**Background**

Moulding shops trim parts while the take-out robot still holds them. We are a specialist maker of robot end tools, selling through dealers. They need a small sliding air nipper with long upright blades. It draws its blades back against the moulding, then cuts the gate flush. Dealers must be able to fit and service it with hand tools.

**Goals**

- Cut hard resin gates of 1.9 mm, which take about 280 N on each edge just inside the tips, at 0.4 MPa. Cut soft gates up to 3.0 mm.
- Open at least 9 mm at the tips, with blades standing at least 28 mm clear of the housing.
- Draw the blades rearward up to 3 mm, adjustable, against 20 N.
- Open and return to the forward position if air is lost.
- Let worn blades be changed without opening an air chamber.

**Constraints**

- Volume: 2,000 a year.
- Size: at most 105 mm long with air fittings, 50 mm wide and 95 mm high. Mass: at most 360 g.
- Robot brackets: M4 screws from below, entering up to 6 mm, in three pairs. The first pair is 20 mm apart, the second 36 mm apart and 3 mm further back, the third 30 mm apart and 20 mm behind the first.
- Air: filtered, 0.4 to 0.5 MPa, through two 4 mm tubes and M5 ports. Each tube has its own valve, which feeds or vents it. The housing must withstand 0.7 MPa.
- Surroundings: 5 to 50 °C, with resin dust.
- Making: we machine, grind and assemble in house. Regular suppliers cover castings, plastics, rubber, sheet and press work, extrusions, forgings, sintered parts, springs, heat treatment, finishing and standard parts.

## Design

**1. What the gate asks of the air**

The hard gate sets the size of the tool. At 35 mm from the pivot, 280 N is 9.8 N·m on each jaw. This must come from 0.4 MPa, after the return spring and seal have taken their share. The pull is a smaller duty: 20 N over 3 mm. Each tube can only feed or vent, so both cylinders are single acting and springs return them. That also gives the safe state when air fails.

**2. An oval bore in a flat body**

The body is 45 mm wide and 34 mm high. A round bore of 30 mm leaves 2 mm walls above and below and gives 283 N. After 39 N of spring and about 20 N of seal drag, that leaves 224 N, or some 180 N at each edge through the wedge described below. A round bore of equal area to the one chosen would be 36 mm. It would fit the height limit, but it adds 6 mm under the blades and leaves it to the wedge to stop the piston turning.

I choose an oval of 40 by 30 mm. Its area is π/4 × 30² + 10 × 30 = 1,007 mm², so it gives 403 N at 0.4 MPa and 503 N at 0.5 MPa. The shape itself keeps the piston from turning.

**3. Two slopes on one wedge**

The piston drives a forked wedge over the tails of two crossed levers. Squeezing the tails shuts the jaws. Each tail must move 3.4 mm.

- A single 45° slope is short but weak: 344/2/tan(45° + 8.5°) × 24/35 = 87 N at the edge.
- A single 12° slope needs 3.4/tan 12° = 16 mm of travel. That is 8.8 mm more in the bore and again in front of the tails, so the tool grows to about 109 mm and breaks the length limit.

The wedge therefore has both: 2.4 mm of travel at 45° to bring the edges in, then 4.8 mm at 12° to cut. With friction of 0.15 (8.5°), each tail gets 344/2/tan 20.5° = 460 N, and the edge 460 × 24/35 = 315 N. Friction at the thrust plate and pivot leaves about 282 N, an estimate to be tested.

The price is that full force exists only over the last 2.4° of each blade. That is a gap of 2.95 mm near the tips, but only 1.6 mm at the root of the edge. The wedge would also jam if friction reached tan 12° = 0.21, so it runs in molybdenum grease. A 3 mm hole in the cover lets grease in.

**4. Blades that end flush**

The blades are O1 tool steel, hardened and ground, 7.8 mm thick at the hub and 4 mm at the jaw. A 40° edge lies in the plane of the flat back, so the cut is flush with the moulding. The hubs are lapped to half thickness on a 9 mm hardened sleeve. Ground pads below the edges meet as the edges close and take the closing load.

The wedge pushes the tails forward as well as inward. A strip of hard spring steel, 0.46 mm thick, lines the stainless cover and takes that rubbing. A small spring between the tails opens the jaws to 10 mm.

**5. Moving the whole head, not the blades alone**

Sliding only the blades rearward would push their tails into the wedge. Three millimetres would use up about 2.5 of the 3.4 mm of tail travel, and the jaws would be three quarters shut before the moulding was reached. So the body, wedge and blades slide together on a fixed base.

The pull cylinder is an 18 mm bore in the rear cap. Its hollow 9 mm rod hangs in the base's lug and brings in the air. The force is π/4 × (18² − 9²) × 0.4 = 76 N. The spring takes 27 N at full pull, and seals, guides and weight about 19 N, which leaves 30 N. A 16 mm bore would leave only 9 N.

The rod, in a bronze bush, is the rear bearing. In front, two grooved guides run in forks of the base. A 20 N pull at the tips puts up to 20 × (84 − 19)/52 = 25 N on the front guides and on the lug. The rod has 0.3 mm of end play in the lug, so it finds its own line. An M3 screw in the lug sets the stroke.

**6. A front that comes off without opening the cylinder**

Blades, sleeve, thrust plate and cover form one unit on four M4 screws. The front plate behind them also holds the wedge guide against the piston spring. Two further screws through its folded foot keep it in place when the blade unit is off. The foot needs room under the base, so the base is joggled up 2.5 mm in front.

**7. Keeping the air in**

The rear plate has a spigot with an O-ring in the bore, so this seal does not depend on screw tension. With both chambers at 0.7 MPa, the four rear screws carry (1,007 + 191) × 0.7 / 4 = 210 N each. The bore's 2 mm walls see a bending moment of at most 0.35 × (20² − 15²) = 61 N·mm per mm, or 92 MPa. Direct tension adds 0.7 × 15/2 = 5 MPa. 6063-T6 yields at about 170 MPa, so the walls hold.

**Making, at 2,000 a year**

- Body: 6063 extrusion, sawn, bore milled, anodised. The extrusion already has the hollow.
- Base and front plate: stainless sheet, laser cut and folded; the base's joggle needs a form die.
- Cover: drawn stainless cup, trimmed open at the top.
- Thrust plate: laser cut from hard strip.
- Blades: forged, milled, hardened and ground. Roots of 1.6 mm radius give the wheel its run-out.
- Wedge: laser cut from plate, milled, hardened and ground.
- Rear cap: zinc die casting with draft, its two slide bores machined together.
- Piston: milled acetal, so no parting line crosses the seal's groove. Wedge guide: moulded acetal.
- Packing: compression-moulded nitrile.
- Rear plate: milled aluminium. Sleeve, bush, slide piston and guides: turned.
- Bought: screws, lock nut, washers, pin, circlip, O-rings, U-cups and two push-in fittings. Springs are coiled to drawing and labels die cut. There are no cables, and the hoses belong to the robot.

**Assembly and service**

1. Pin the wedge in the piston, fit the packing and enter the piston from the rear.
2. Plug the bore with the rear plate and stand the slide spring in its seat.
3. Fit bush, slide piston and port ring to the cap, and screw it on at 0.7 N·m.
4. Place the slide guides, piston spring, wedge guide and front plate, and drive the two foot screws.
5. Build the blade unit, grease it and bolt it on.
6. Slide the base on, fit the circlip, set the stop, then add fittings and labels.

To change worn blades, take out the four front screws, then the pivot screw.

**Check against the brief**

| Target | Verdict |
|---|---|
| 1.9 mm hard gate, 280 N at 0.4 MPa | To be tested: about 282 N at a friction of 0.15, but missed nearly dry, at about 225 N |
| 3.0 mm soft gate | To be tested: the 12° slope starts at 2.95 mm near the tips, so the first nick is weak |
| Opening 9 mm | Met: 10 mm |
| Blades 28 mm clear | Met: 32 mm |
| Pull 3 mm, adjustable, against 20 N | Travel met; force to be tested, about 30 N left |
| Opens and returns without air | To be tested: springs give at least 22 N on the piston and 20 N on the slide. With air on, drag takes about 20 N on the piston, and drag and weight 19 N on the slide. Both must be measured with air off. If they stay near that, the springs must be stiffer, and the oval bore larger to keep the cutting force |
| Blade change | Met: five screws by hand tools, and both air chambers stay closed |
| 105 × 50 × 95 mm | Met: about 92 × 45 × 85 mm |
| 360 g | Met: 322 g |
| M4 brackets, 6 mm entry | Met: 1 mm left under the body |
| 4 mm tubes, M5 ports | Met |
| Fitting by hand tools | Met: six M4 screws and two push-in tubes |
| 0.7 MPa | To be tested |
| 5 to 50 °C, dust | Temperature met: by 50 °C the acetal piston grows about 0.1 mm more than its bore, which leaves 0.15 of the 0.25 mm play, and nitrile bears about 100 °C; dust to be tested, as the pivot has no seal |

Three weak spots stay open. Cutting force depends on regular greasing: an interval that keeps 280 N must be found, or the bore enlarged to about 1,220 mm² to give it nearly dry. Thick gates near the blade root start on the steep slope: the 12° slope must be longer, unless the buyer agrees to cut them near the tips. The mounting threads have only 2.28/0.7 = 3.3 turns in the sheet, so a tightening torque must be worked out for the dealers.

design.py (build123d, millimetres) builds the pieces and their assembly, and ends with product, the parts list, where each made piece names the folder of its shop programs. Its other words: bodies: what moves as one, the first standing still; joins: how the copies of a body hold; joints: a tree, each at 0 in the pose drawn; flexible: thin and springy; stops: copies that meet at the end of a range; followers: pushed along until they touch; springs: their two ends; order: each copy with the way it comes from, and how far; show: about six seconds of the product at work; stands: false if it is held, hung or bolted down; mounted: what a wall, door or bench holds; part_of: the larger machine; yearly: how many are made in a year; spec: the ratings, loads, sizes and flows of such a product; turn: leaves its place by turning; drives: what moves each axis; tools: tool points with their payload. Part 1 of 2:

FILE: design.py
"""Sliding air nipper with long upright blades: cuts the gates of mouldings on a take-out robot.

x runs rearward from the body's front face, z up from the mounting face.
Air at the lower port pulls the body toward the lug. Air at the upper port drives a forked wedge
over the tails of the crossed blades, which closes the jaws. Three springs reset it.
Ramps, thrust plate and pivot run in molybdenum grease, renewed through the hole in the cover; bores and guides in lithium grease.
"""
from math import acos, atan2, cos, degrees, hypot, pi, radians, sin, tan

from build123d import *


# Cylinder body
WIDTH, BODY_H, BODY_L, CORNER_R = 45, 34, 34, 4
AXIS_Z = 24
BOLT_Y, BOLT_Z = WIDTH - 2 * CORNER_R, BODY_H - 2 * CORNER_R  # pitches of the corner screws
BOLT_D, BOLT_L, BOLT_CLEAR, BOLT_CORE = 4, 12, 4.5, 3.3  # ISO 4762 M4x12
BOLT_THREAD = 11
BORE_W, BORE = 40, 30  # an oval bore fills the flat body and keeps the piston from turning
BORE_LEAD, LEAD_ANGLE = 0.7, 30  # lead-in of the bores that seals enter
BODY_TOP, BODY_BOTTOM = AXIS_Z + BODY_H / 2, AXIS_Z - BODY_H / 2

# Front plate, whose foot reaches under the base
FRONT_T, FOOT_Z, FOOT_END = 0.91, 0.8, 11.3
FOOT_HOLE = 5
WINDOW, WINDOW_PLAY = (25, 10, 2.5), 0.2  # width, height and corner radius; it sits on the wedge guide's collar
TAB_W, TAB_R, TAB_HOLE = 12, 4.2, 5  # the tab behind the blades carries the pivot's rear end

# Cover
COVER_T, COVER_FRONT, COVER_W = 1.21, -12, 26
COVER_BOTTOM, COVER_TOP = 13.2, 52.2
CUP_TOP = 55  # end of the drawn cup before it is trimmed
CUP_LOW_R, CUP_TOP_R, CUP_EDGE_R, CUP_ROOT_R = 6, 6.5, 3, 1.6
NOTCH_Y, NOTCH_Z, NOTCH_R = 9.6, 53.2, 1.9  # reliefs for the jaws
GREASE_Z, GREASE_D = 26.3, 3
SCREW_D, SCREW_HEAD, SCREW_RIM = 3, 6, 0.25  # JIS B1111 countersunk M3
SCREW_L, SCREW_CLEAR, SCREW_CORE = 12, 3.2, 2.5
DIMPLE_H, DIMPLE_FLARE = (SCREW_HEAD - SCREW_CLEAR) / 2, tan(radians(45 / 2))  # the pivot screw's seat is pressed in, and centres the sleeve
COVER_DEPTH = -FRONT_T - COVER_FRONT

# Blades, drawn shut about their pivot: X outward, Y to the tip, Z forward from the flat back
PIVOT_Z, TIP_Z, OPENING = 48, 84.2, 10
PIVOT_D = 9
BLADE_BACK = COVER_FRONT + 9.5
BLADE_T, BLADE_W, JAW_T = 7.8, 8.5, 4
HUB_R, LAP_R, HUB_FILLET, LAP_FILLET = 9.4, 10, 1.7, 0.5
BACK_HUB_R, BACK_HUB_FLANK = 8.4, 2.5  # the back hub is the smaller, which leaves the left jaw a thick neck under its ramp
LAND_R, LAND_H = 7.2, 0.8  # it bears on a land, which clears the round root of that neck
BACK_LAP_R, BACK_LAP_DOWN = 9.4, 0.5  # its room in the left blade is set toward the tail
LAP_SIDE, LAP_MOUTH, LAP_REACH, LAP_CORNER = 0.5, 5.2, 13, 1.3  # where that room opens between jaw and tail
SHOULDER, ROOT_R = 9.2, 1.6  # where the 45 degree ramp down to the jaw begins, and the radius of the blade's roots
THROAT, PAD_FROM = 1, 14.6  # above the throat, two ground pads meet as the edges close
EDGE_ROOT, KNEE, KNEE_R, TIP_FLAT = 17.6, 29, 11, 0.6
HOLLOW_FROM, HOLLOW_ANGLE, BEVEL_ANGLE, BACK_CHAMFER = 7.4, 24, 40, 0.5
TAIL_L, TAIL_GAP, TAIL_OUT, TAIL_TAPER, TAIL_R = 31, 0.6, 4.5, 9, 1.2
HIP_W, HIP_DOWN, HIP_R = 9.3, 16.5, 2  # off the tool, the hips meet the cover's walls 1 degree past open
HEEL_FROM, HEEL_H, HEEL_LEAD, CAM_FROM, CAM_OUT = 20.5, 1.2, 0.6, 21, 3  # the heel carries the ramp for the wedge
POCKET_D, POCKET_DOWN, POCKET_FLOOR = 4.2, 13.6, 6  # blade spring's seat
OPEN = degrees(atan2(OPENING / 2, TIP_Z - PIVOT_Z))
JAW_L = hypot(OPENING / 2, TIP_Z - PIVOT_Z)
JAW = [(THROAT, 0), (BLADE_W, 0), (BLADE_W, KNEE), (TIP_FLAT, JAW_L), (0, JAW_L), (0, PAD_FROM), (THROAT, PAD_FROM - 2 * THROAT)]
TAIL = [(-TAIL_GAP, 0), (-BLADE_W, 0), (-BLADE_W, -TAIL_TAPER), (-HIP_W, -HIP_DOWN), (-TAIL_OUT, 1.2 - CAM_FROM),
        (-TAIL_OUT, -TAIL_L), (-TAIL_GAP, -TAIL_L)]
BLADE_ROUNDS = [(BLADE_W, KNEE, KNEE_R), (THROAT, HUB_R, HUB_FILLET), (*JAW[-1], HUB_FILLET), (-TAIL_GAP, -HUB_R, HUB_FILLET),
                (*TAIL[2], KNEE_R), (*TAIL[3], HIP_R), (*TAIL[4], HIP_R), (*TAIL[5], TAIL_R), (*TAIL[6], TAIL_R)]

# Thrust plate of hard strip, which lines the cover's floor and takes the wedge's push on the tails
THRUST_T, THRUST_W, THRUST_R = 0.46, 19.6, 4
THRUST_BOTTOM, THRUST_TOP = COVER_BOTTOM + CUP_EDGE_R + 0.1, COVER_TOP - 0.1
THRUST_HOLE, THRUST_WAIST, THRUST_NOTCH = 7.1, 12, 5.5  # the notches let the wedge's tips pass

# Pivot sleeve, carried by the cover's dimple in front and by the front plate's tab behind
SLEEVE_D, SLEEVE_HEAD_D, SLEEVE_HEAD_T, SLEEVE_FLATS = PIVOT_D - 0.03, 12, 1.2, 10
PILOT_D, PILOT_L = TAB_HOLE - 0.04, 2
SLEEVE_SINK = SCREW_HEAD + 2 * (COVER_T * DIMPLE_FLARE - THRUST_T)
SLEEVE_FREE = 4.5  # the thread begins this deep, so that the screw has a length to stretch
SLEEVE_X = COVER_FRONT + COVER_T + THRUST_T
SLEEVE_L = BLADE_T + 0.1
LEAD = 0.3  # lead-in chamfer of turned pieces

# Forked wedge: a steep slope brings the edges to the gate, a shallow one cuts it
APPROACH_ANGLE, WEDGE_ANGLE, POWER_STROKE = 45, 12, 4.8
WEDGE_W, WEDGE_T, WEDGE_L, WEDGE_CORNER = 20, 4.5, 20, 4
VEE_DEPTH, VEE_R, BLEND_R, CROWN_R = 11, 1.8, 3, 2
WEDGE_ENTRY = 0.9  # how far its tips stand over the heels at rest
SLOT_W, SLOT_DEPTH = WEDGE_T + 0.1, 6
PIN_D, PIN_L, PIN_CLEAR = 2, 12, 2.3  # ISO 8740 2x12; it only draws the wedge back, the slot's floor pushes
WEDGE_X = BLADE_BACK + HEEL_H - WEDGE_ENTRY
CROWN, CAM_ARM = CROWN_R / cos(radians(APPROACH_ANGLE)), PIVOT_Z - AXIS_Z + WEDGE_T / 2 - CROWN_R
CAM_OPEN = (CAM_OUT + CROWN + CAM_ARM * sin(radians(OPEN))) / cos(radians(OPEN)) - CROWN
STEEP, SHALLOW = tan(radians(APPROACH_ANGLE)), tan(radians(WEDGE_ANGLE))
VEE_BLEND = CAM_OUT + POWER_STROKE * SHALLOW
APPROACH = (CAM_OPEN - VEE_BLEND) / STEEP
BLEND_DEPTH = WEDGE_ENTRY - HEEL_LEAD + APPROACH
VEE_MOUTH, VEE_FLOOR = VEE_BLEND + BLEND_DEPTH * STEEP, VEE_BLEND - (VEE_DEPTH - BLEND_DEPTH) * SHALLOW
HEEL_TOE = CAM_OUT - HEEL_LEAD * STEEP
STROKE = APPROACH + POWER_STROKE
VEE = [(VEE_FLOOR, VEE_DEPTH), (VEE_BLEND, BLEND_DEPTH), (VEE_MOUTH, 0)]
WEDGE_SIDE = [(WEDGE_W / 2 - LEAD, 0), (WEDGE_W / 2, LEAD), (WEDGE_W / 2, WEDGE_L - WEDGE_CORNER), (WEDGE_W / 2 - WEDGE_CORNER, WEDGE_L)]

# Wedge guide, a cup in the bore's mouth that also seats the piston's spring
NOSE_D, NOSE_L, NOSE_FLOOR, NOSE_COLLAR, NOSE_DRAFT = BORE - 0.1, 12, 3, 0.8, 0.6
NOSE_POCKET, NOSE_RIB, NOSE_FILLET = 25.8, 1.5, 0.5
NOSE_PLAY, NOSE_LEAD = 0.15, 0.6  # round the wedge
NOSE_NOTCH = 4.5  # clears the tips of the guide screws, either way up

# Rear plate, whose spigot plugs the bore
PLATE_T, SEAM = 2.7, 0.3  # a chamfer marks the seam to the body
SPIGOT_D, SPIGOT_L, SPIGOT_RING_AT, AIR_HOLE = BORE - 0.08, 4.2, 2.2, 3
CORD, RING_GROOVE, RING_DEPTH = 1.5, 2, 1.15  # O-ring 33 x 1.5, laid round the oval
PLATE_CUP = 3.5  # depth of the slide spring's seat
PEGS, PEG_D, PEG_L, PEG_HOLE, PEG_DEPTH = [(14.5, 9.5), (-14.5, -9.5)], 3, 1.6, 3.1, 1.9  # they locate the cap
BORE_END = BODY_L - SPIGOT_L

# Piston
PISTON_X = WEDGE_X + WEDGE_L - SLOT_DEPTH
PISTON_L = BORE_END - PISTON_X
PISTON_D, PISTON_SKIRT, STEM_D = BORE - 0.25, 8, 12
PAD_D, PAD_H, SEAT_D, SEAT_H = 19, 1.2, 21, 2
RECESS_D, RECESS_DEPTH = 15, 4
PACKING_ID, PACKING_H, PACKING_GROOVE, PACKING_LAND = 22, 2.8, 3.2, 2
LIP = 0.2  # a U-cup's lips stand so far into their faces, and its heel so far clear
SKIRT_FROM = PISTON_L - PAD_H - PISTON_SKIRT
GROOVE_FROM = PISTON_L - PAD_H - PACKING_LAND - PACKING_GROOVE

# Base
BASE_T, BASE_W, BASE_FRONT, BASE_CORNER_R = 2.28, 44, 3.5, 1.2
JOGGLE_X, JOGGLE_H, JOGGLE_ANGLE = 15.5, 2.5, 30
TAPER_X, LUG_W, LUG_R = 49, 31, 10.5
LUG_BACK = COVER_FRONT + 75.7
LUG_FRONT = LUG_BACK - BASE_T
PULL_Z, CUT_Z, PULL = 19, 35, 3  # the two ports' heights, and the slide's travel
MOUNT_D = 4  # six M4 mounting threads, tapped in the sheet; screws may enter 6 at most
MOUNTS = [(x, side * pitch / 2) for x, pitch in ((23.7, 20), (26.7, 36), (43.7, 30)) for side in (-1, 1)]
LUG_HOLE, ROD_FLOAT = 8.1, 0.3  # the rod hangs in the lug with end play, and finds its own line within 1.5 degrees
STOP_Z, STOP_D, STOP_L, STOP_OUT = 8.5, 3, 8, 0.3  # ISO 4026 M3x8

# Slide guides
GUIDE_X, GUIDE_Y, GUIDE_D = 7.4, 14.2, 14
WAIST_D, WAIST_PLAY, GUIDE_FOOT_D, FORK_PLAY = 5.8, 0.1, 9, 0.2
GUIDE_SEAT, GUIDE_SEAT_L, GUIDE_THREAD, GUIDE_SINK = 5, 1.4, 7, 4.4  # each guide has a pilot in the body
GUIDES = (-GUIDE_Y, GUIDE_Y)
FORK_W = WAIST_D + 2 * FORK_PLAY
FORK_END = GUIDE_X + PULL + 0.5

# Rear cap, which is also the slide's cylinder
CAP_X = BODY_L + PLATE_T
CAP_T, CAP_FLANGE, CAP_NOTCH, CAP_NOTCH_R, CAP_FILLET = 6, 2.3, 9.3, 5, 0.5
DRAFT, POCKET_DRAFT = 1.2, 3
BOSS_D = 21
BOSS_L = LUG_FRONT - STOP_OUT - PULL - CAP_X
CAP_WALL, ANVIL_D, VENT_W, VENT_H = 2.3, 3.6, 1.5, 0.8
SLIDE_BORE, SLIDE_DEPTH, NECK_BORE = 18, 13.3, 11
CORE_R, CORE_W, CORE_DEPTH = 7.9, 1.8, 5.5  # pockets that keep the neck's wall even
PORT_D, PORT_L = 9.5, 9
PORT_POCKET, PORT_POCKET_DOWN, PORT_POCKET_DEPTH = (6, 1.5), 4.6, 5  # cores the port's boss
PORT_RING, RING_SEAT_D, RING_SEAT_DEPTH = 5, 8.2, 1.15  # O-ring 5 x 1.5
SLIDE_UP, PORT_UP = PULL_Z - AXIS_Z, CUT_Z - AXIS_Z

# Rod bush, pressed into the cap's neck with sealing retainer
BUSH_BORE, BUSH_D, BUSH_FLANGE_D, BUSH_FLANGE = 9, NECK_BORE + 0.04, 13.5, 1
BUSH_X = CAP_X + SLIDE_DEPTH - BUSH_FLANGE
BUSH_L = 9

# Slide piston
HEAD_D, HEAD_L, COLLAR_D, COLLAR_L = SLIDE_BORE - 0.1, 5, 12, 2.5
ROD_D, ROD_FLATS, FLATS_L = BUSH_BORE - 0.08, 8, 2.5
STUD_D, STUD_OUT = LUG_HOLE - 0.15, 2.1
CLIP_D, CLIP_T, CLIP_GROOVE = 7.6, 0.8, 0.9  # DIN 471 8 x 0.8
HEAD_SEAL_ID, ROD_SEAL_ID, SEAL_H, SEAL_GROOVE = 14, 6, 2, 2.4  # U-cups, which drag little once the air is off
HEAD_SEAL_AT, ROD_SEAL_AT = 2.5, 14
CUP_D, CUP_DEPTH = 7.5, 4.5
DUCT_D, CROSS_D, PORT_THREAD, PORT_CORE, PORT_CORE_L = 2.5, 1.5, 4.5, 4.2, 6.5
SLIDE_X = BUSH_X - COLLAR_L - HEAD_L
ROD_END = LUG_FRONT - SLIDE_X
SLIDE_L = ROD_END + BASE_T + STUD_OUT
CLIP_FROM = ROD_END + BASE_T + ROD_FLOAT + CLIP_T - CLIP_GROOVE
CROSS_AT = HEAD_L + COLLAR_L / 2

# Push-in fittings, M5 for 4 mm tube
FIT_THREAD, FIT_STUD, FIT_HEX, FIT_HEX_L, FIT_D, FIT_BODY, FIT_L = 5, 3, 8, 3.5, 7.8, 12, 13.7
TUBE_D, FIT_SLEEVE, FIT_NECK = 4, 5.6, 0.35
COLLAR_CATCH = [(FIT_SLEEVE / 2 + 0.4, FIT_BODY - 4), (FIT_SLEEVE / 2 + 0.4, FIT_BODY - 3), (FIT_SLEEVE / 2, FIT_BODY - 3)]

# Labels, left blank: x and z of the middle; length, height and corner radius
LABEL_T = 0.05
TYPE_AT, TYPE_LABEL = (16.5, 24.5), (23, 18, 2)
VARIANT_AT, VARIANT_LABEL = (26.8, 12.8), (14, 5, 0.5)

# Springs: wire, outside diameter, active coils, free length, fitted length
PISTON_SPRING = (1.6, 24.6, 2.5, 28, PISTON_X + SKIRT_FROM - NOSE_FLOOR)
SLIDE_SPRING = (0.8, 7.2, 7, 21.5, SLIDE_X + CUP_DEPTH - CAP_X + PLATE_CUP)
BLADE_SPRING = (0.45, 3.8, 12, 15, 2 * POCKET_FLOOR)

WASHER_T = 0.5  # conical lock washer for M4 cap screws, pressed flat
EAR_X = -FRONT_T - COVER_T
PRESSURE = (0.4, 0.5)  # MPa
GATE_FORCE, GATE_ARM = 280, JAW_L - 1.5  # N on each edge, an estimate for 1.9 mm of hard resin, cut just inside the tips


def corner_screws():
    return GridLocations(BOLT_Y, BOLT_Z, 2, 2)


def turned(profile):
    """Revolves a half section of (radius, z) points about Z, in the open BuildPart."""
    with BuildSketch(Plane.XZ) as half:
        Polygon(*profile, align=None)
    revolve(half.sketch, Axis.Z)


def oval(height):
    """An outline that runs parallel to the bore's."""
    with BuildSketch() as outline:
        SlotOverall(BORE_W - BORE + height, height)
    return outline.sketch


def oval_band(height, start, end, mode=Mode.ADD):
    """Extrudes an oval between two levels, in the open BuildPart."""
    extrude(Pos(0, 0, start) * oval(height), end - start, mode=mode)


def folded(path, thickness, width=WIDTH):
    """A strip along a middle line of (x, z) points, bent at an inside radius of one thickness."""
    with BuildSketch(Plane.XZ) as edge:
        with BuildLine():
            FilletPolyline(*path, radius=1.5 * thickness)
        trace(line_width=thickness)
    extrude(edge.sketch, width / 2, both=True)


def make_cylinder_body():
    with BuildPart() as body:
        with BuildSketch():
            RectangleRounded(WIDTH, BODY_H, CORNER_R)
            SlotOverall(BORE_W, BORE, mode=Mode.SUBTRACT)
        extrude(amount=BODY_L)
        for end in (0, -1):
            face = body.faces().sort_by(Axis.Z)[end]
            chamfer(face.inner_wires()[0].edges(), BORE_LEAD, BORE_LEAD / tan(radians(LEAD_ANGLE)), reference=face)
        with corner_screws():
            Hole(BOLT_CORE / 2)
        with BuildSketch(Plane.XY, Plane.XY.offset(BODY_L - BOLT_THREAD)):
            with corner_screws():
                Circle(BOLT_D / 2)
        extrude(amount=BOLT_THREAD, mode=Mode.SUBTRACT)
        with Locations(*[Plane((y, -BODY_H / 2, GUIDE_X), z_dir=(0, -1, 0)) for y in GUIDES]):
            CounterBoreHole(SCREW_D / 2, GUIDE_SEAT / 2, GUIDE_SEAT_L, GUIDE_THREAD)
    return body.part


def tab_outline():
    """The front plate's tab, as (y, z)."""
    y, z = tangent(TAB_W, BODY_TOP, TAB_R, PIVOT_Z)
    with BuildSketch() as tab:
        Polygon((-TAB_W / 2, BODY_TOP), (TAB_W / 2, BODY_TOP), (y, z), (-y, z), align=None)
        with Locations((0, PIVOT_Z)):
            Circle(TAB_R)
    return tab.sketch


def make_front_plate():
    tab = tab_outline()
    with BuildPart() as plate:
        middle = FOOT_Z + FRONT_T / 2
        folded([(-FRONT_T / 2, BODY_TOP), (-FRONT_T / 2, middle), (FOOT_END, middle)], FRONT_T)
        fillet(plate.edges().filter_by(Axis.X).group_by(Axis.Z)[-1], CORNER_R)
        extrude(Plane.YZ * tab, -FRONT_T)
        with BuildSketch(Plane.YZ):
            with Locations((0, PIVOT_Z)):
                Circle(TAB_HOLE / 2)
            with Locations((0, AXIS_Z)):
                RectangleRounded(*WINDOW)
                with GridLocations(BOLT_Y, BOLT_Z, 2, 2):
                    Circle(BOLT_CLEAR / 2)
        extrude(amount=-FRONT_T, mode=Mode.SUBTRACT)
        with Locations(*[Plane((GUIDE_X, y, FOOT_Z), z_dir=(0, 0, -1)) for y in GUIDES]):
            CounterSinkHole(FOOT_HOLE / 2, SCREW_HEAD / 2, counter_sink_angle=90)
    return plate.part


def base_path():
    """The base's middle line: raised tongue, joggle, sole, lug."""
    half, run = BASE_T / 2, JOGGLE_H / tan(radians(JOGGLE_ANGLE))
    return [(BASE_FRONT, JOGGLE_H + half), (JOGGLE_X, JOGGLE_H + half), (JOGGLE_X + run, half),
            (LUG_BACK - half, half), (LUG_BACK - half, PULL_Z + LUG_R + 1)]


def tangent(width, foot, radius, centre):
    """(y, z) where a slanted side, rising from a foot of this width, meets a round top."""
    angle = acos(radius / hypot(width / 2, centre - foot)) - atan2(centre - foot, width / 2)
    return radius * cos(angle), centre + radius * sin(angle)


def lug_tangent():
    return tangent(LUG_W, 2 * BASE_T, LUG_R, PULL_Z)


def make_base():
    bend_x, bend_z = LUG_FRONT - BASE_T, 2 * BASE_T
    y, z = lug_tangent()
    with BuildPart() as base:
        folded(base_path(), BASE_T)
        with BuildSketch() as plan:
            side = [(BASE_FRONT, BASE_W / 2), (TAPER_X, BASE_W / 2), (bend_x, LUG_W / 2), (LUG_BACK + 1, LUG_W / 2)]
            Polygon(*[(a, -b) for a, b in side], *side[::-1], align=None)
            with Locations([(0, y) for y in GUIDES]):
                SlotCenterToCenter(2 * FORK_END, FORK_W, mode=Mode.SUBTRACT)  # forks for the guides
            fillet(plan.vertices().group_by(Axis.X)[0], BASE_CORNER_R)
        extrude(amount=BODY_TOP, mode=Mode.INTERSECT)
        with BuildSketch(Plane.YZ.offset(LUG_FRONT)):
            with Locations((0, bend_z)):
                Rectangle(WIDTH, BODY_TOP, align=(Align.CENTER, Align.MIN))
            Polygon((-LUG_W / 2, bend_z), (LUG_W / 2, bend_z), (y, z), (-y, z), align=None, mode=Mode.SUBTRACT)
            with Locations((0, PULL_Z)):
                Circle(LUG_R, mode=Mode.SUBTRACT)
                Circle(LUG_HOLE / 2)
            with Locations((0, STOP_Z)):
                Circle(STOP_D / 2)
        extrude(amount=BASE_T, mode=Mode.SUBTRACT)
        with Locations(*MOUNTS):
            Hole(MOUNT_D / 2)
    return base.part


def guide_profile():
    foot = FOOT_Z + FRONT_T
    low, high, top = JOGGLE_H - WAIST_PLAY - foot, JOGGLE_H + BASE_T + WAIST_PLAY - foot, BODY_BOTTOM - foot
    pilot, end = GUIDE_SEAT / 2 - 0.04, top + GUIDE_SEAT_L - 0.2
    return [(0, 0), (GUIDE_FOOT_D / 2 - LEAD, 0), (GUIDE_FOOT_D / 2, LEAD), (GUIDE_FOOT_D / 2, low),
            (WAIST_D / 2, low), (WAIST_D / 2, high), (GUIDE_D / 2, high), (GUIDE_D / 2, top - LEAD), (GUIDE_D / 2 - LEAD, top),
            (pilot, top), (pilot, end - LEAD), (pilot - LEAD, end), (0, end)]


def make_slide_guide():
    with BuildPart() as guide:
        turned(guide_profile())
        with Locations(Plane((0, 0, 0), z_dir=(0, 0, -1))):
            CounterSinkHole(SCREW_CLEAR / 2, GUIDE_SINK / 2, counter_sink_angle=90)
    return guide.part


def drawn_cup(inset):
    """The cover's cup on its flange, before trimming: its outside, or with inset = COVER_T its inside."""
    floor = COVER_T - inset
    with BuildPart() as cup:
        with BuildSketch(Plane.XY.offset(floor)):
            Rectangle(2 * WIDTH, 3 * BODY_H)
        extrude(amount=-10)
        with BuildSketch(Plane.XY.offset(floor)) as plan:
            with Locations((0, (COVER_BOTTOM + CUP_TOP) / 2 - AXIS_Z)):
                Rectangle(COVER_W - 2 * inset, CUP_TOP - COVER_BOTTOM - 2 * inset)
            fillet(plan.vertices().group_by(Axis.Y)[0], CUP_LOW_R - inset)
            fillet(plan.vertices().group_by(Axis.Y)[-1], CUP_TOP_R - inset)
        extrude(amount=COVER_DEPTH - COVER_T)
        flange, crown = cup.faces().filter_by(Plane.XY).sort_by(Axis.Z)[1:]
        root = flange.inner_wires()[0].edges()
        fillet(crown.edges(), CUP_EDGE_R - inset)
        fillet(root, CUP_ROOT_R + inset)
        mouth = SCREW_HEAD / 2 + inset * DIMPLE_FLARE
        with Locations((0, PIVOT_Z - AXIS_Z, COVER_DEPTH - inset)):
            Cone(mouth - DIMPLE_H, mouth, DIMPLE_H, align=(Align.CENTER, Align.CENTER, Align.MAX), mode=Mode.SUBTRACT)
    return cup.part


def make_cover():
    outside, inside = drawn_cup(0), drawn_cup(COVER_T)
    wall_from, ear_top, top = COVER_T + CUP_ROOT_R + 0.1, BODY_H / 2, COVER_TOP - AXIS_Z
    with BuildPart() as cover:
        add(outside)
        add(inside, mode=Mode.SUBTRACT)
        with BuildSketch():
            RectangleRounded(WIDTH, BODY_H, CORNER_R)
            Rectangle(COVER_W + 4, top, align=(Align.CENTER, Align.MIN))
            with Locations((-NOTCH_Y, NOTCH_Z - AXIS_Z), (NOTCH_Y, NOTCH_Z - AXIS_Z)):
                Circle(NOTCH_R, mode=Mode.SUBTRACT)
            with GridLocations(BOLT_Y, BOLT_Z, 2, 2):
                Circle(BOLT_CLEAR / 2, mode=Mode.SUBTRACT)
            with Locations((0, GREASE_Z - AXIS_Z)):
                Circle(GREASE_D / 2, mode=Mode.SUBTRACT)
        extrude(amount=COVER_DEPTH + 1, both=True, mode=Mode.INTERSECT)
        with BuildSketch(Plane.YZ):  # above the ears the flange is trimmed off the walls
            Polygon((ear_top, -1), (top + 1, -1), (top + 1, wall_from), (ear_top, wall_from), align=None)
        extrude(amount=WIDTH / 2, both=True, mode=Mode.SUBTRACT)
        with Locations((0, PIVOT_Z - AXIS_Z, COVER_DEPTH)):
            Hole(SCREW_CLEAR / 2)
    return cover.part


def make_thrust_plate():
    with BuildPart() as plate:
        with BuildSketch():
            with Locations((0, (THRUST_BOTTOM + THRUST_TOP) / 2 - AXIS_Z)):
                RectangleRounded(THRUST_W, THRUST_TOP - THRUST_BOTTOM, THRUST_R)
            with GridLocations(THRUST_WAIST + THRUST_W, 0, 2, 1):
                RectangleRounded(THRUST_W, THRUST_NOTCH, 0.8, mode=Mode.SUBTRACT)
            for z, hole in ((PIVOT_Z, THRUST_HOLE), (GREASE_Z, GREASE_D)):
                with Locations((0, z - AXIS_Z)):
                    Circle(hole / 2, mode=Mode.SUBTRACT)
        extrude(amount=THRUST_T)
    return plate.part


def opened(out, up, side):
    """A place on a blade, given as it lies from the pivot when the jaws are open."""
    a = radians(OPEN)
    return side * (out * cos(a) - up * sin(a)), out * sin(a) + up * cos(a)


def handed(corners, side):
    """Corners of the right blade (side 1), or mirrored for the left one (side -1)."""
    return [(side * x, y) for x, y in corners][::side]


def blade_outline(side, land=False):
    hub, jaw, tail = HUB_R, JAW, TAIL
    if side > 0:  # the outer flanks run into the back hub and its land at a tangent
        hub = LAND_R if land else BACK_HUB_R
        x, y = tangent(2 * BLADE_W, -BACK_HUB_FLANK, hub, 0)
        jaw = [JAW[0], (x, -y), (BLADE_W, BACK_HUB_FLANK), *JAW[2:]]
        tail = [TAIL[0], (-x, y), (-BLADE_W, -BACK_HUB_FLANK), *TAIL[2:]]
    with BuildSketch() as outline:
        Circle(hub)
        Rectangle(2 * BLADE_W, 3 * hub, mode=Mode.INTERSECT)
        Polygon(*handed(jaw, side), align=None)
        Polygon(*handed(tail, side), align=None)
        for x, y, radius in BLADE_ROUNDS:
            fillet(outline.vertices().sort_by_distance((side * x, y, 0))[0], radius)
    return outline.sketch


def lap_outline(side):
    """The plan of the room for the other blade's hub."""
    with BuildSketch() as room:
        if side > 0:
            Circle(LAP_R)
        else:
            with Locations((0, -BACK_LAP_DOWN)):
                Circle(BACK_LAP_R)
            with PolarLocations(0, 2):
                with Locations((-LAP_SIDE, -LAP_MOUTH)):
                    Rectangle(LAP_SIDE + LAP_REACH, LAP_MOUTH + LAP_REACH, align=(Align.MIN, Align.MIN))
            fillet([v for v in room.vertices() if hypot(v.X, v.Y) < LAP_R], LAP_CORNER)
    return room.sketch


def lap_relief(side):
    """The room for the other blade's hub. In the left blade its root has the jaw's radius all round."""
    outline = lap_outline(side)
    with BuildPart() as room:
        extrude(Pos(0, 0, BLADE_T / 2) * outline, side * BLADE_T)
        fillet(level(room, BLADE_T / 2), LAP_FILLET if side > 0 else ROOT_R)
    return room.part


def scoop(plane):
    """Cuts a flat face that begins in a round root at the plane's origin and runs along its X, in the open BuildPart."""
    with BuildSketch(plane) as section:
        Rectangle(JAW_L + TAIL_L, BLADE_T, align=(Align.MIN, Align.MIN))
        fillet(section.vertices().sort_by_distance((0, 0, 0))[0], ROOT_R)
    extrude(section.sketch, 2 * BLADE_W, both=True, mode=Mode.SUBTRACT)


def blade(side):
    """The levers cross in a lapped hub: the right blade keeps the back half of it, the left blade the front half."""
    outline, relief, ramp_foot = blade_outline(side, land=True), lap_relief(side), SHOULDER + BLADE_T - JAW_T
    rim = blade_outline(side)
    with BuildPart() as part:
        extrude(Pos(0, 0, -HEEL_H) * outline, BLADE_T + HEEL_H)
        with BuildSketch(Plane.YZ) as flank:  # tail, hub, ramp and jaw
            Polygon((-TAIL_L - 1, -HEEL_H), (JAW_L + 1, -HEEL_H), (JAW_L + 1, JAW_T),
                    (ramp_foot, JAW_T), (SHOULDER, BLADE_T), (-TAIL_L - 1, BLADE_T), align=None)
            fillet(flank.vertices().sort_by_distance((ramp_foot, JAW_T, 0))[0], ROOT_R)
        extrude(amount=2 * BLADE_W, both=True, mode=Mode.INTERSECT)
        scoop(Plane((0, -HEEL_FROM, 0), x_dir=(0, 1, 0), z_dir=(-1, 0, 0)))  # the flat back, which leaves the heel standing
        back = [e for e in part.edges() if min(v.Z for v in e.vertices()) > JAW_T - 0.01 and e.center().Y > SHOULDER + 1
                and (side * e.center().X > BLADE_W - 0.01 or EDGE_ROOT < e.center().Y < JAW_L - 1 and side * e.center().X > 1)]
        chamfer(back, BACK_CHAMFER)
        chamfer([e for e in level(part, BLADE_T) if e.center().Y < 0], LEAD)  # where the tail slides on the thrust plate
        add(relief, mode=Mode.SUBTRACT)
        if side > 0:
            extrude(rim, BLADE_T / 2 - LAND_H, dir=(0, 0, 1))
        for x, z, angle in ((HOLLOW_FROM, JAW_T, HOLLOW_ANGLE), (0, 0, BEVEL_ANGLE)):  # the jaw thins to a ground bevel, whose edge lies flush with the back
            slope = radians(angle)
            scoop(Plane((side * x, EDGE_ROOT, z), x_dir=(0, 1, 0), z_dir=(cos(slope), 0, side * sin(slope))))
        for angle in (WEDGE_ANGLE, APPROACH_ANGLE):  # ramps on which the wedge bears
            slope = radians(angle)
            scoop(Plane((-side * CAM_OUT, -CAM_FROM, HEEL_LEAD - HEEL_H), x_dir=(0, -1, 0), z_dir=(sin(slope), 0, -side * cos(slope))))
        with BuildSketch(Plane((*opened(0, -POCKET_DOWN, side), BLADE_T / 2), z_dir=(*opened(-1, 0, side), 0))):
            Circle(POCKET_D / 2)
        extrude(amount=POCKET_FLOOR, mode=Mode.SUBTRACT)
        Hole(PIVOT_D / 2)
        chamfer([e for e in part.edges().filter_by(GeomType.CIRCLE) if abs(e.radius - PIVOT_D / 2) < 0.01], LEAD)
    return part.part


def make_left_blade():
    return blade(-1)


def make_right_blade():
    return blade(1)


def make_pivot_sleeve():
    head, r, clear = SLEEVE_L + SLEEVE_HEAD_T, SLEEVE_D / 2, SCREW_CLEAR / 2
    end = head + PILOT_L
    with BuildPart() as sleeve:
        turned([(SLEEVE_SINK / 2, 0), (r - LEAD, 0), (r, LEAD), (r, SLEEVE_L - 0.8), (r - 0.2, SLEEVE_L - 0.8), (r - 0.2, SLEEVE_L),
                (SLEEVE_HEAD_D / 2, SLEEVE_L), (SLEEVE_HEAD_D / 2, head), (PILOT_D / 2, head), (PILOT_D / 2, end - LEAD), (PILOT_D / 2 - LEAD, end),
                (SCREW_D / 2, end), (SCREW_D / 2, SLEEVE_FREE), (clear, SLEEVE_FREE), (clear, SLEEVE_SINK / 2 - clear)])
        Box(SLEEVE_FLATS, 2 * SLEEVE_HEAD_D, 3 * end, mode=Mode.INTERSECT)
    return sleeve.part


def wedge_outline():
    half = VEE + WEDGE_SIDE
    with BuildSketch() as outline:
        Polygon(*half, *handed(half, -1), align=None)
        for depth, radius in ((VEE_DEPTH, VEE_R), (BLEND_DEPTH, BLEND_R)):
            fillet(outline.vertices().filter_by_position(Axis.Y, depth - 0.1, depth + 0.1), radius)
    return outline.sketch


def make_wedge():
    outline = wedge_outline()
    with BuildPart() as wedge:
        extrude(outline, WEDGE_T / 2, both=True)
        rims = wedge.faces().filter_by(Plane.XY).edges()
        fillet([e for e in rims if abs(e.center().X) < VEE_MOUTH and 0.5 < e.center().Y < VEE_DEPTH + 0.1], CROWN_R)
        with Locations((0, WEDGE_L - SLOT_DEPTH / 2)):
            Hole(PIN_CLEAR / 2)
    return wedge.part


def make_wedge_guide():
    with BuildPart() as guide:
        extrude(oval(NOSE_D), NOSE_L, taper=NOSE_DRAFT)
        chamfer(level(guide, NOSE_L), LEAD)
        with BuildSketch():
            RectangleRounded(*WINDOW)
            offset(amount=-WINDOW_PLAY)
        extrude(amount=-NOSE_COLLAR)
        chamfer(level(guide, -NOSE_COLLAR), LEAD)
        with BuildSketch(Plane((0, 0, NOSE_L), x_dir=(1, 0, 0), z_dir=(0, 0, -1))) as pocket:  # two ribs centre the spring
            SlotOverall(BORE_W - BORE + NOSE_POCKET, NOSE_POCKET)
            with GridLocations(NOSE_POCKET + BORE, 0, 2, 1):
                SlotOverall(BORE, NOSE_RIB, mode=Mode.SUBTRACT)
            fillet([v for v in pocket.vertices() if abs(v.X) > BORE / 2], 1)
        extrude(amount=NOSE_L - NOSE_FLOOR, taper=NOSE_DRAFT, mode=Mode.SUBTRACT)
        fillet(level(guide, NOSE_FLOOR), NOSE_FILLET)
        with BuildSketch(Plane((0, 0, NOSE_L), x_dir=(1, 0, 0), z_dir=(0, 0, -1))):
            with GridLocations(2 * GUIDE_Y, BORE, 2, 2):
                Rectangle(NOSE_NOTCH, NOSE_POCKET - NOSE_RIB)
        extrude(amount=NOSE_L - GUIDE_X + NOSE_NOTCH / 2, taper=POCKET_DRAFT, mode=Mode.SUBTRACT)
        Box(WEDGE_W + NOSE_PLAY, WEDGE_T + 2 * NOSE_PLAY, 2 * NOSE_L, mode=Mode.SUBTRACT)
        floor = guide.faces().filter_by(Plane.XY).sort_by_distance((0, WEDGE_T, NOSE_FLOOR))[0]
        chamfer(floor.inner_wires()[0].edges(), NOSE_LEAD)
    return guide.part


def groove(start, width, floor_d):
    """Cuts a ring groove about Z in the open BuildPart."""
    with BuildSketch(Plane.XY.offset(start)) as ring:
        Circle(BORE)
        Circle(floor_d / 2, mode=Mode.SUBTRACT)
    extrude(ring.sketch, width, mode=Mode.SUBTRACT)


def make_piston():
    back = PISTON_L - PAD_H
    with BuildPart() as piston:
        turned([(0, 0), (STEM_D / 2 - LEAD, 0), (STEM_D / 2, LEAD), (STEM_D / 2, SKIRT_FROM - SEAT_H), (SEAT_D / 2 - LEAD, SKIRT_FROM - SEAT_H),
                (SEAT_D / 2, SKIRT_FROM - SEAT_H + LEAD), (SEAT_D / 2, SKIRT_FROM), (0, SKIRT_FROM)])
        oval_band(PISTON_D, SKIRT_FROM, GROOVE_FROM)
        oval_band(PACKING_ID, GROOVE_FROM, back - PACKING_LAND)
        oval_band(PISTON_D, back - PACKING_LAND, back)
        for z in (SKIRT_FROM, back):
            chamfer(piston.faces().filter_by(Plane.XY).sort_by_distance((BORE / 2, 0, z))[0].outer_wire().edges(), LEAD)
        oval_band(PAD_D, back, PISTON_L)
        oval_band(RECESS_D, PISTON_L - RECESS_DEPTH, PISTON_L, Mode.SUBTRACT)
        Box(2 * STEM_D, SLOT_W, 2 * SLOT_DEPTH, mode=Mode.SUBTRACT)
        chamfer(piston.edges().filter_by(Axis.X).group_by(Axis.Z)[0], LEAD - 0.05)
        with BuildSketch(Plane.XZ):
            with Locations((0, SLOT_DEPTH / 2)):
                Circle(PIN_D / 2)
        extrude(amount=STEM_D, both=True, mode=Mode.SUBTRACT)
    return piston.part


def lip_profile(groove_d, bore, height):
    """A U-cup's section with its lips toward +Z, drawn free: both lips stand into their faces."""
    middle, half = (bore + groove_d) / 4, (bore - groove_d) / 4
    side = [(half - LIP, 0), (half + LIP, 0.8 * height), (half - LIP / 2, height), (0.5 * half, height), (0.2 * half, height / 2)]
    return [(middle + r, z) for r, z in side] + [(middle - r, z) for r, z in side[::-1]]


def oval_path(height):
    """The oval as a path that starts on the Y axis."""
    end, r = (BORE_W - BORE) / 2, height / 2
    with BuildLine() as path:
        Line((0, r), (end, r))
        ThreePointArc((end, r), (end + r, 0), (end, -r))
        Line((end, -r), (-end, -r))
        ThreePointArc((-end, -r), (-end - r, 0), (-end, r))
        Line((-end, r), (0, r))
    return path.wire()


def make_packing():
    path = oval_path(PACKING_ID)
    with BuildPart() as packing:
        with BuildSketch(Plane.YZ):
            Polygon(*lip_profile(PACKING_ID, BORE, PACKING_H), align=None)
        sweep(path=path)
    return packing.part


def make_rear_plate():
    groove_from, groove_to = -SPIGOT_RING_AT - RING_GROOVE / 2, -SPIGOT_RING_AT + RING_GROOVE / 2
    with BuildPart() as plate:
        with BuildSketch():
            RectangleRounded(WIDTH, BODY_H, CORNER_R)
        extrude(amount=PLATE_T)
        chamfer(level(plate, 0), SEAM)
        oval_band(SPIGOT_D, groove_to, 0)
        oval_band(BORE - 2 * RING_DEPTH, groove_from, groove_to)
        oval_band(SPIGOT_D, -SPIGOT_L, groove_from)
        chamfer(level(plate, -SPIGOT_L), LEAD)
        with Locations((0, 0, PLATE_T)):
            with corner_screws():
                Hole(BOLT_CLEAR / 2)
            with Locations((0, PORT_UP)):
                Hole(AIR_HOLE / 2)
            with Locations((0, SLIDE_UP)):
                Hole(CUP_D / 2, PLATE_CUP)
            with Locations(PEGS):
                Hole(PEG_HOLE / 2, PEG_DEPTH)
    return plate.part


def level(builder, z):
    """The edges that lie at this height."""
    return [e for e in builder.edges() if all(abs(v.Z - z) < 0.01 for v in e.vertices())]


def cap_outside():
    """All of the cap that the die's cavity forms."""
    with BuildPart() as cap:
        with BuildSketch():
            RectangleRounded(WIDTH, BODY_H, CORNER_R)
        extrude(amount=CAP_T, taper=DRAFT)
        with BuildSketch(Plane.XY.offset(CAP_T)):
            with GridLocations(WIDTH, BODY_H, 2, 2):
                RectangleRounded(2 * CAP_NOTCH, 2 * CAP_NOTCH, CAP_NOTCH_R)
        extrude(amount=CAP_FLANGE - CAP_T, taper=POCKET_DRAFT, mode=Mode.SUBTRACT)
        fillet([e for e in level(cap, CAP_T) if e.center().Y > 1 - BODY_H / 2], CAP_FILLET)
        fillet([e for e in level(cap, CAP_FLANGE) if abs(e.center().X) < WIDTH / 2 - 1 and abs(e.center().Y) < BODY_H / 2 - 1
                and (abs(e.center().X) < BOLT_Y / 2 or abs(e.center().Y) < BOLT_Z / 2)], CAP_FILLET)
        with BuildSketch(Plane.XY.offset(CAP_T)):
            with Locations((0, SLIDE_UP)):
                Circle(BOSS_D / 2)
        extrude(amount=BOSS_L - CAP_T, taper=DRAFT)
        with BuildSketch(Plane.XY.offset(CAP_T)):  # rib that meets the stop screw
            with Locations((0, (ANVIL_D - BODY_H) / 2 + 0.2)):
                Circle(ANVIL_D / 2)
        extrude(amount=BOSS_L - CAP_T, taper=DRAFT)
        with BuildSketch(Plane.XY.offset(CAP_T)):
            with Locations((0, PORT_UP - PORT_D / 2)):
                SlotCenterToCenter(PORT_D, PORT_D, rotation=90)
        extrude(amount=PORT_L - CAP_T, taper=POCKET_DRAFT)
        deck = cap.faces().filter_by(Plane.XY).sort_by_distance((BOSS_D / 2 + 1, 0, CAP_T))[0]
        fillet(deck.inner_wires()[0].edges(), CAP_FILLET)
        with BuildSketch(Plane.XY.offset(BOSS_L)):
            for middle in range(45, 360, 90):
                SlotArc(Edge.make_circle(CORE_R, Plane((0, SLIDE_UP, 0)), middle - 30, middle + 30), CORE_W)
        extrude(amount=-CORE_DEPTH, taper=POCKET_DRAFT, mode=Mode.SUBTRACT)
        fillet(level(cap, BOSS_L - CORE_DEPTH), CAP_FILLET)
        with BuildSketch(Plane.XY.offset(PORT_L)):
            with Locations((0, PORT_UP - PORT_POCKET_DOWN)):
                SlotOverall(*PORT_POCKET)
        extrude(amount=-PORT_POCKET_DEPTH, taper=POCKET_DRAFT, mode=Mode.SUBTRACT)
        fillet(level(cap, PORT_L - PORT_POCKET_DEPTH), 0.4)
    return cap.part


def cap_shell():
    """The cap with its pockets, vent and pegs, before any hole."""
    outside = cap_outside()
    with BuildPart() as cap:
        add(outside)
        with BuildSketch() as pockets:  # cored to an even wall
            Rectangle(WIDTH - 2 * CAP_WALL, BODY_H - 2 * CAP_WALL)
            with corner_screws():
                Circle(CAP_NOTCH - CORNER_R + CAP_WALL, mode=Mode.SUBTRACT)
            with Locations((0, SLIDE_UP)):
                Circle(BOSS_D / 2, mode=Mode.SUBTRACT)
                Rectangle(PORT_D + 4, BODY_H, align=(Align.CENTER, Align.MAX), mode=Mode.SUBTRACT)
            Rectangle(RING_SEAT_D + 2, BODY_H, mode=Mode.SUBTRACT)
            fillet(pockets.vertices(), 0.8)
        extrude(amount=CAP_T - CAP_WALL, taper=POCKET_DRAFT, mode=Mode.SUBTRACT)
        fillet(level(cap, CAP_T - CAP_WALL), CAP_FILLET)
        with Locations((0, SLIDE_UP, 0)):  # vent of the slide spring's room
            Box(VENT_W, BODY_H, 2 * VENT_H, align=(Align.CENTER, Align.MAX, Align.CENTER), mode=Mode.SUBTRACT)
        with BuildSketch():
            with Locations(PEGS):
                Circle(PEG_D / 2)
        extrude(amount=-PEG_L, taper=POCKET_DRAFT)
        chamfer(level(cap, -PEG_L), LEAD)
    return cap.part


def make_rear_cap():
    shell = cap_shell()
    with BuildPart() as cap:
        add(shell)
        with Locations(Plane((0, SLIDE_UP, 0), z_dir=(0, 0, -1))):
            CounterSinkHole(SLIDE_BORE / 2, SLIDE_BORE / 2 + BORE_LEAD, SLIDE_DEPTH, 2 * LEAD_ANGLE)
        with Locations(Plane((0, SLIDE_UP, SLIDE_DEPTH), z_dir=(0, 0, -1))):
            CounterSinkHole(NECK_BORE / 2, NECK_BORE / 2 + LEAD, counter_sink_angle=2 * LEAD_ANGLE)
        with Locations(Plane((0, PORT_UP, 0), z_dir=(0, 0, -1))):
            CounterBoreHole(PORT_CORE / 2, RING_SEAT_D / 2, RING_SEAT_DEPTH)
        with Locations((0, PORT_UP, PORT_L)):
            Hole(FIT_THREAD / 2, PORT_THREAD)
        with corner_screws():
            Hole(BOLT_CLEAR / 2)
    return cap.part


def bush_profile():
    return [(BUSH_D / 2 - LEAD, BUSH_L), (BUSH_D / 2, BUSH_L - 2 * LEAD), (BUSH_D / 2, BUSH_FLANGE), (BUSH_FLANGE_D / 2, BUSH_FLANGE), (BUSH_FLANGE_D / 2, 0)]


def make_rod_bush():
    with BuildPart() as bush:
        turned([(0, 0), *bush_profile()[::-1], (0, BUSH_L)])
        with Locations(Plane((0, 0, 0), z_dir=(0, 0, -1))):
            CounterSinkHole(BUSH_BORE / 2, BUSH_BORE / 2 + BORE_LEAD, counter_sink_angle=2 * LEAD_ANGLE)
    return bush.part


def slide_profile():
    collar = HEAD_L + COLLAR_L
    return [(0, 0), (HEAD_D / 2 - LEAD, 0), (HEAD_D / 2, LEAD), (HEAD_D / 2, HEAD_L - LEAD), (HEAD_D / 2 - LEAD, HEAD_L),
            (COLLAR_D / 2, HEAD_L), (COLLAR_D / 2, collar), (ROD_D / 2, collar), (ROD_D / 2, ROD_END), (STUD_D / 2, ROD_END),
            (STUD_D / 2, SLIDE_L - LEAD), (STUD_D / 2 - LEAD, SLIDE_L), (0, SLIDE_L)]


def make_slide_piston():
    with BuildPart() as piston:
        turned(slide_profile())
        groove(HEAD_SEAL_AT - SEAL_GROOVE / 2, SEAL_GROOVE, HEAD_SEAL_ID)
        groove(ROD_SEAL_AT - SEAL_GROOVE / 2, SEAL_GROOVE, ROD_SEAL_ID)
        groove(CLIP_FROM, CLIP_GROOVE, CLIP_D)
        Hole(CUP_D / 2, CUP_DEPTH)
        with Locations((0, 0, SLIDE_L)):
            Hole(FIT_THREAD / 2, PORT_THREAD)
            Hole(PORT_CORE / 2, PORT_CORE_L)
            Hole(DUCT_D / 2, SLIDE_L - CROSS_AT)
        with BuildSketch(Plane.XZ):
            with Locations((0, CROSS_AT)):
                Circle(CROSS_D / 2)
        extrude(amount=COLLAR_D, both=True, mode=Mode.SUBTRACT)
        with BuildSketch(Plane.XY.offset(ROD_END)):  # spanner flats
            Circle(ROD_D)
            Rectangle(3 * ROD_D, ROD_FLATS, mode=Mode.SUBTRACT)
        extrude(amount=-FLATS_L, mode=Mode.SUBTRACT)
    return piston.part


def label(length, height, radius):
    with BuildPart() as film:
        with BuildSketch():
            RectangleRounded(length, height, radius)
        extrude(amount=LABEL_T)
    return film.part


def make_type_label():
    return label(*TYPE_LABEL)


def make_variant_label():
    return label(*VARIANT_LABEL)


def tube(outer, inner, length):
    with BuildPart() as part:
        with BuildSketch():
            Circle(outer / 2)
            Circle(inner / 2, mode=Mode.SUBTRACT)
        extrude(amount=length)
    return part.part


def coil(wire, outer, coils, free, fitted):
    return tube(outer, outer - 2 * wire, fitted)


def make_piston_spring():
    return coil(*PISTON_SPRING)


def make_slide_spring():
    return coil(*SLIDE_SPRING)


def make_blade_spring():
    return coil(*BLADE_SPRING)


# Bought parts

def make_corner_screw():
    with BuildPart() as screw:
        turned([(0, -BOLT_L), (1.55, -BOLT_L), (2, 0.48 - BOLT_L), (2, 0), (3.5, 0), (3.5, 3.6), (3.15, 4), (0, 4)])
        with BuildSketch(Plane.XY.offset(4)):
            RegularPolygon(1.5, 6, major_radius=False)
        extrude(amount=-2.2, mode=Mode.SUBTRACT)
        with BuildSketch():  # straight knurl
            with PolarLocations(3.7, 32):
                RegularPolygon(0.32, 4)
        extrude(amount=3.2, mode=Mode.SUBTRACT)
    return screw.part


def make_lock_washer():
    return tube(7, 4.3, WASHER_T)


def countersunk_screw():
    head, r, tip = SCREW_HEAD / 2, SCREW_D / 2, SCREW_RIM - SCREW_L
    with BuildPart() as screw:
        turned([(0, tip), (r - LEAD, tip), (r, tip + LEAD), (r, r - head), (head, 0), (head, SCREW_RIM), (0, SCREW_RIM)])
        for plane in (Plane.XZ, Plane.YZ):  # cross recess
            with BuildSketch(plane):
                Polygon((-0.5, -1.5), (0.5, -1.5), (1.7, SCREW_RIM), (-1.7, SCREW_RIM), align=None)
            extrude(amount=0.4, both=True, mode=Mode.SUBTRACT)
    return screw.part


def make_pivot_screw():
    return countersunk_screw()


def make_guide_screw():
    return countersunk_screw()


def make_wedge_pin():
    with BuildPart() as pin:
        Cylinder(PIN_D / 2, PIN_L, align=(Align.CENTER, Align.CENTER, Align.MIN))
        chamfer(pin.edges().filter_by(GeomType.CIRCLE), 0.2)
        with BuildSketch():  # the ridges beside its grooves stand at 2.15 across and bite into the piston
            with PolarLocations(PIN_D / 2, 3):
                RegularPolygon(0.2, 4)
        extrude(amount=PIN_L, mode=Mode.SUBTRACT)
    return pin.part


def make_stop_screw():
    with BuildPart() as screw:
        turned([(0, -STOP_L), (1.15, -STOP_L), (STOP_D / 2, 0.36 - STOP_L), (STOP_D / 2, 0), (0, 0)])
        with BuildSketch():
            RegularPolygon(0.75, 6, major_radius=False)
        extrude(amount=-3, mode=Mode.SUBTRACT)
    return screw.part


def nut(thread, flats, height):
    with BuildPart() as part:
        turned([(thread / 2, 0), (flats / 2, 0), (flats / 2 + height * 0.8, height / 2), (flats / 2, height), (thread / 2, height)])
        with BuildSketch():
            RegularPolygon(flats / 2, 6, major_radius=False)
        extrude(amount=height, mode=Mode.INTERSECT)
    return part.part


def make_lock_nut():
    return nut(STOP_D, 5.5, 2.4)


def make_rod_clip():
    with BuildPart() as clip:
        with BuildSketch():
            with Locations((0, -0.35)):
                Circle(CLIP_D / 2 + 1.15)
            with Locations((0, CLIP_D / 2 + 1.2)):
                RectangleRounded(6.4, 3.6, 1.2)
                Rectangle(1, 5, mode=Mode.SUBTRACT)
            with Locations([(x, CLIP_D / 2 + 1.5) for x in (-1.8, 1.8)]):
                Circle(0.6, mode=Mode.SUBTRACT)
            Circle(CLIP_D / 2, mode=Mode.SUBTRACT)
        extrude(amount=CLIP_T)
    return clip.part


def make_fitting():
    r, thread = FIT_D / 2, FIT_THREAD / 2
    with BuildPart() as fitting:
        turned([(1.2, -FIT_STUD), (thread - 0.4, -FIT_STUD), (thread, 0.4 - FIT_STUD), (thread, 0), (r, 0), (r + 0.7, 0.5),
                (r + 0.7, FIT_HEX_L - 0.5), (r - FIT_NECK, FIT_HEX_L), (r - FIT_NECK, FIT_HEX_L + FIT_NECK), (r, FIT_HEX_L + 2 * FIT_NECK),
                (r, FIT_BODY - 0.2), (r - 0.2, FIT_BODY), (FIT_SLEEVE / 2, FIT_BODY), *COLLAR_CATCH[::-1],
                (TUBE_D / 2, FIT_BODY - 4), (TUBE_D / 2, 2), (1.2, 2)])
        with BuildSketch():
            RegularPolygon(FIT_HEX / 2, 6, major_radius=False)
        extrude(amount=FIT_L, both=True, mode=Mode.INTERSECT)
    return fitting.part

def make_release_collar():
    with BuildPart() as collar:
        turned([(TUBE_D / 2, FIT_BODY - 4), *COLLAR_CATCH, (FIT_SLEEVE / 2, FIT_L - 1.4), (FIT_D / 2, FIT_L - 1.4),
                (FIT_D / 2, FIT_L), (TUBE_D / 2, FIT_L)])
        fillet(collar.edges().group_by(Axis.Z)[-1], 0.5)
    return collar.part


def u_cup(groove_d, bore):
    with BuildPart() as seal:
        turned(lip_profile(groove_d, bore, SEAL_H))
    return seal.part


def make_head_seal():
    return u_cup(HEAD_SEAL_ID, SLIDE_BORE)


def make_rod_seal():
    return u_cup(ROD_SEAL_ID, BUSH_BORE)


def make_port_seal():
    with BuildPart() as ring:
        Torus((PORT_RING + CORD) / 2, CORD / 2)
    return ring.part


def make_plate_seal():
    path = oval_path(BORE - RING_DEPTH)
    with BuildPart() as ring:
        with BuildSketch(Plane.YZ):
            with Locations(((BORE - RING_DEPTH) / 2, 0)):
                Circle(CORD / 2)
        sweep(path=path)
    return ring.part


def aft(x, y=0, z=AXIS_Z):
    """Places a piece with its Z pointing rearward and its Y up."""
    return Location(Plane((x, y, z), x_dir=(0, 1, 0), z_dir=(1, 0, 0)))


def fore(x, y=0, z=AXIS_Z):
    """Places a piece with its Z pointing forward and its Y up."""
    return Location(Plane((x, y, z), x_dir=(0, -1, 0), z_dir=(-1, 0, 0)))


def on_side(x, z):
    return Location((x, -WIDTH / 2, z), (90, 0, 0))


CORNERS = [(a * BOLT_Y / 2, AXIS_Z + b * BOLT_Z / 2) for a in (-1, 1) for b in (-1, 1)]
PORTS = [aft(CAP_X + PORT_L, z=CUT_Z), aft(SLIDE_X + SLIDE_L, z=PULL_Z)]
SPRING_X, SPRING_Z = BLADE_BACK - BLADE_T / 2, PIVOT_Z - POCKET_DOWN

if __name__ == "__main__":
    corner_screw, lock_washer, slide_guide = make_corner_screw(), make_lock_washer(), make_slide_guide()
    fitting, release_collar, guide_screw = make_fitting(), make_release_collar(), make_guide_screw()
    assembly = Compound(children=[
        Location() * make_base(),  # Base-1
        aft(SLIDE_X, z=PULL_Z) * make_slide_piston(),  # Slide piston-1
        aft(SLIDE_X + HEAD_SEAL_AT - SEAL_GROOVE / 2, z=PULL_Z) * make_head_seal(),  # Head seal-1
        fore(SLIDE_X + ROD_SEAL_AT + SEAL_GROOVE / 2, z=PULL_Z) * make_rod_seal(),  # Rod seal-1
        aft(LUG_BACK + ROD_FLOAT, z=PULL_Z) * make_rod_clip(),  # Rod clip-1
        aft(LUG_FRONT - STOP_OUT + STOP_L, z=STOP_Z) * make_stop_screw(),  # Stop screw-1
        aft(LUG_BACK, z=STOP_Z) * make_lock_nut(),  # Lock nut-1
        aft(CAP_X - PLATE_CUP, z=PULL_Z) * make_slide_spring(),  # Slide spring-1
        aft(0) * make_cylinder_body(),  # Cylinder body-1
        aft(BODY_L - SPIGOT_RING_AT) * make_plate_seal(),  # Plate seal-1
        aft(BODY_L) * make_rear_plate(),  # Rear plate-1
        aft(CAP_X) * make_rear_cap(),  # Rear cap-1
        aft(BUSH_X, z=PULL_Z) * make_rod_bush(),  # Rod bush-1
        aft(CAP_X + RING_SEAT_DEPTH / 2, z=CUT_Z) * make_port_seal(),  # Port seal-1
        *[port * fitting for port in PORTS],  # Fitting
        *[port * release_collar for port in PORTS],  # Release collar
        aft(PISTON_X) * make_piston(),  # Piston-1
        aft(PISTON_X + GROOVE_FROM) * make_packing(),  # Packing-1
        Location((WEDGE_X, 0, AXIS_Z), (0, 0, -90)) * make_wedge(),  # Wedge-1
        Location((PISTON_X + SLOT_DEPTH / 2, 0, AXIS_Z - PIN_L / 2)) * make_wedge_pin(),  # Wedge pin-1
        aft(NOSE_FLOOR) * make_piston_spring(),  # Piston spring-1
        aft(0) * make_wedge_guide(),  # Wedge guide-1
        Location() * make_front_plate(),  # Front plate-1
        *[Location((GUIDE_X, y, FOOT_Z + FRONT_T)) * slide_guide for y in GUIDES],  # Slide guide
        *[Location((GUIDE_X, y, FOOT_Z), (180, 0, 0)) * guide_screw for y in GUIDES],  # Guide screw
        fore(-FRONT_T) * make_cover(),  # Cover-1
        fore(SLEEVE_X) * make_thrust_plate(),  # Thrust plate-1
        fore(BLADE_BACK, z=PIVOT_Z) * Rot(0, 0, OPEN) * make_left_blade(),  # Left blade-1
        fore(BLADE_BACK, z=PIVOT_Z) * Rot(0, 0, -OPEN) * make_right_blade(),  # Right blade-1
        Location((SPRING_X, POCKET_FLOOR, SPRING_Z), (90, 0, 0)) * make_blade_spring(),  # Blade spring-1
        aft(SLEEVE_X, z=PIVOT_Z) * make_pivot_sleeve(),  # Pivot sleeve-1
        fore(COVER_FRONT, z=PIVOT_Z) * Rot(0, 0, 20) * make_pivot_screw(),  # Pivot screw-1
        *[fore(EAR_X, y, z) * lock_washer for y, z in CORNERS],  # Lock washer
        *[fore(EAR_X - WASHER_T, y, z) * corner_screw for y, z in CORNERS],  # Corner screw
        *[aft(CAP_X + CAP_FLANGE, y, z) * corner_screw for y, z in CORNERS],  # Corner screw
        on_side(*TYPE_AT) * make_type_label(),  # Type label-1
        on_side(*VARIANT_AT) * make_variant_label(),  # Variant label-1
    ])


def copies(piece, first, last):
    return [f"{piece}-{n}" for n in range(first, last + 1)]


def put(names, way, travel):
    return {"put": [names] if isinstance(names, str) else names, "from": way, "travel": travel}


def thread(male, d, pitch, start, end):
    return {"male": male, "d": d, "pitch": pitch, "from": [0, 0, start], "to": [0, 0, end]}


FRONT, REAR, RIGHT, ABOVE, BELOW = [-1, 0, 0], [1, 0, 0], [0, -1, 0], [0, 0, 1], [0, 0, -1]
CUT_AREA, PULL_AREA = pi / 4 * BORE ** 2 + (BORE_W - BORE) * BORE, pi / 4 * (SLIDE_BORE ** 2 - BUSH_BORE ** 2)
FITTING = "straight push-in air fitting M5 for 4 mm tube, with sealing washer"
COUNTERSUNK = {"bought": "countersunk cross-head screw JIS B1111 M3x12 with locking patch", "material": "steel", "finish": "zinc steel", "grams": 0.7,
               "threads": [thread(True, SCREW_D, 0.5, (SCREW_D - SCREW_HEAD) / 2, SCREW_RIM - SCREW_L)]}

product = {
    "name": "Sliding air nipper with long blades",
    "yearly": 2000,
    "pieces": {
        "Base": {"folder": "base", "material": "stainless steel 304", "finish": "stainless steel",
                 "threads": [{"male": False, "d": STOP_D, "pitch": 0.5, "from": [LUG_FRONT, 0, STOP_Z], "to": [LUG_BACK, 0, STOP_Z]}]},
        "Cylinder body": {"folder": "cylinder_body", "material": "aluminium 6063-T6", "finish": "anodised aluminium"},
        "Front plate": {"folder": "front_plate", "material": "stainless steel 304", "finish": "stainless steel"},
        "Cover": {"folder": "cover", "material": "stainless steel 304", "finish": "stainless steel"},
        "Left blade": {"folder": "left_blade", "material": "tool steel O1", "finish": "blackened steel"},
        "Right blade": {"folder": "right_blade", "material": "tool steel O1", "finish": "blackened steel"},
        "Pivot sleeve": {"folder": "pivot_sleeve", "material": "case-hardening steel 16MnCr5", "finish": "steel"},
        "Wedge": {"folder": "wedge", "material": "tool steel O1", "finish": "steel"},
        "Piston": {"folder": "piston", "material": "acetal (POM)", "finish": "white plastic"},
        "Packing": {"folder": "packing", "material": "rubber NBR", "finish": "black rubber"},
        "Wedge guide": {"folder": "wedge_guide", "material": "acetal (POM)", "finish": "white plastic"},
        "Thrust plate": {"folder": "thrust_plate", "material": "spring steel", "finish": "steel"},
        "Rear plate": {"folder": "rear_plate", "material": "aluminium 6061-T6", "finish": "anodised aluminium"},
        "Rear cap": {"folder": "rear_cap", "material": "zinc", "finish": "#2c2e31 paint"},
        "Rod bush": {"folder": "rod_bush", "material": "phosphor bronze", "finish": "phosphor bronze"},
        "Slide piston": {"folder": "slide_piston", "material": "stainless steel 303", "finish": "stainless steel"},
        "Slide guide": {"folder": "slide_guide", "material": "brass C360", "finish": "nickel"},
        "Piston spring": {"folder": "piston_spring", "material": "spring steel", "finish": "steel"},
        "Slide spring": {"folder": "slide_spring", "material": "spring steel", "finish": "steel"},
        "Blade spring": {"folder": "blade_spring", "material": "spring steel", "finish": "steel"},
        "Type label": {"folder": "type_label", "material": "PET", "finish": "#c4c6ca plastic"},
        "Variant label": {"folder": "variant_label", "material": "PET", "finish": "#d2d3d8 plastic"},
        "Corner screw": {"bought": "ISO4762 M4x12", "finish": "nickel"},
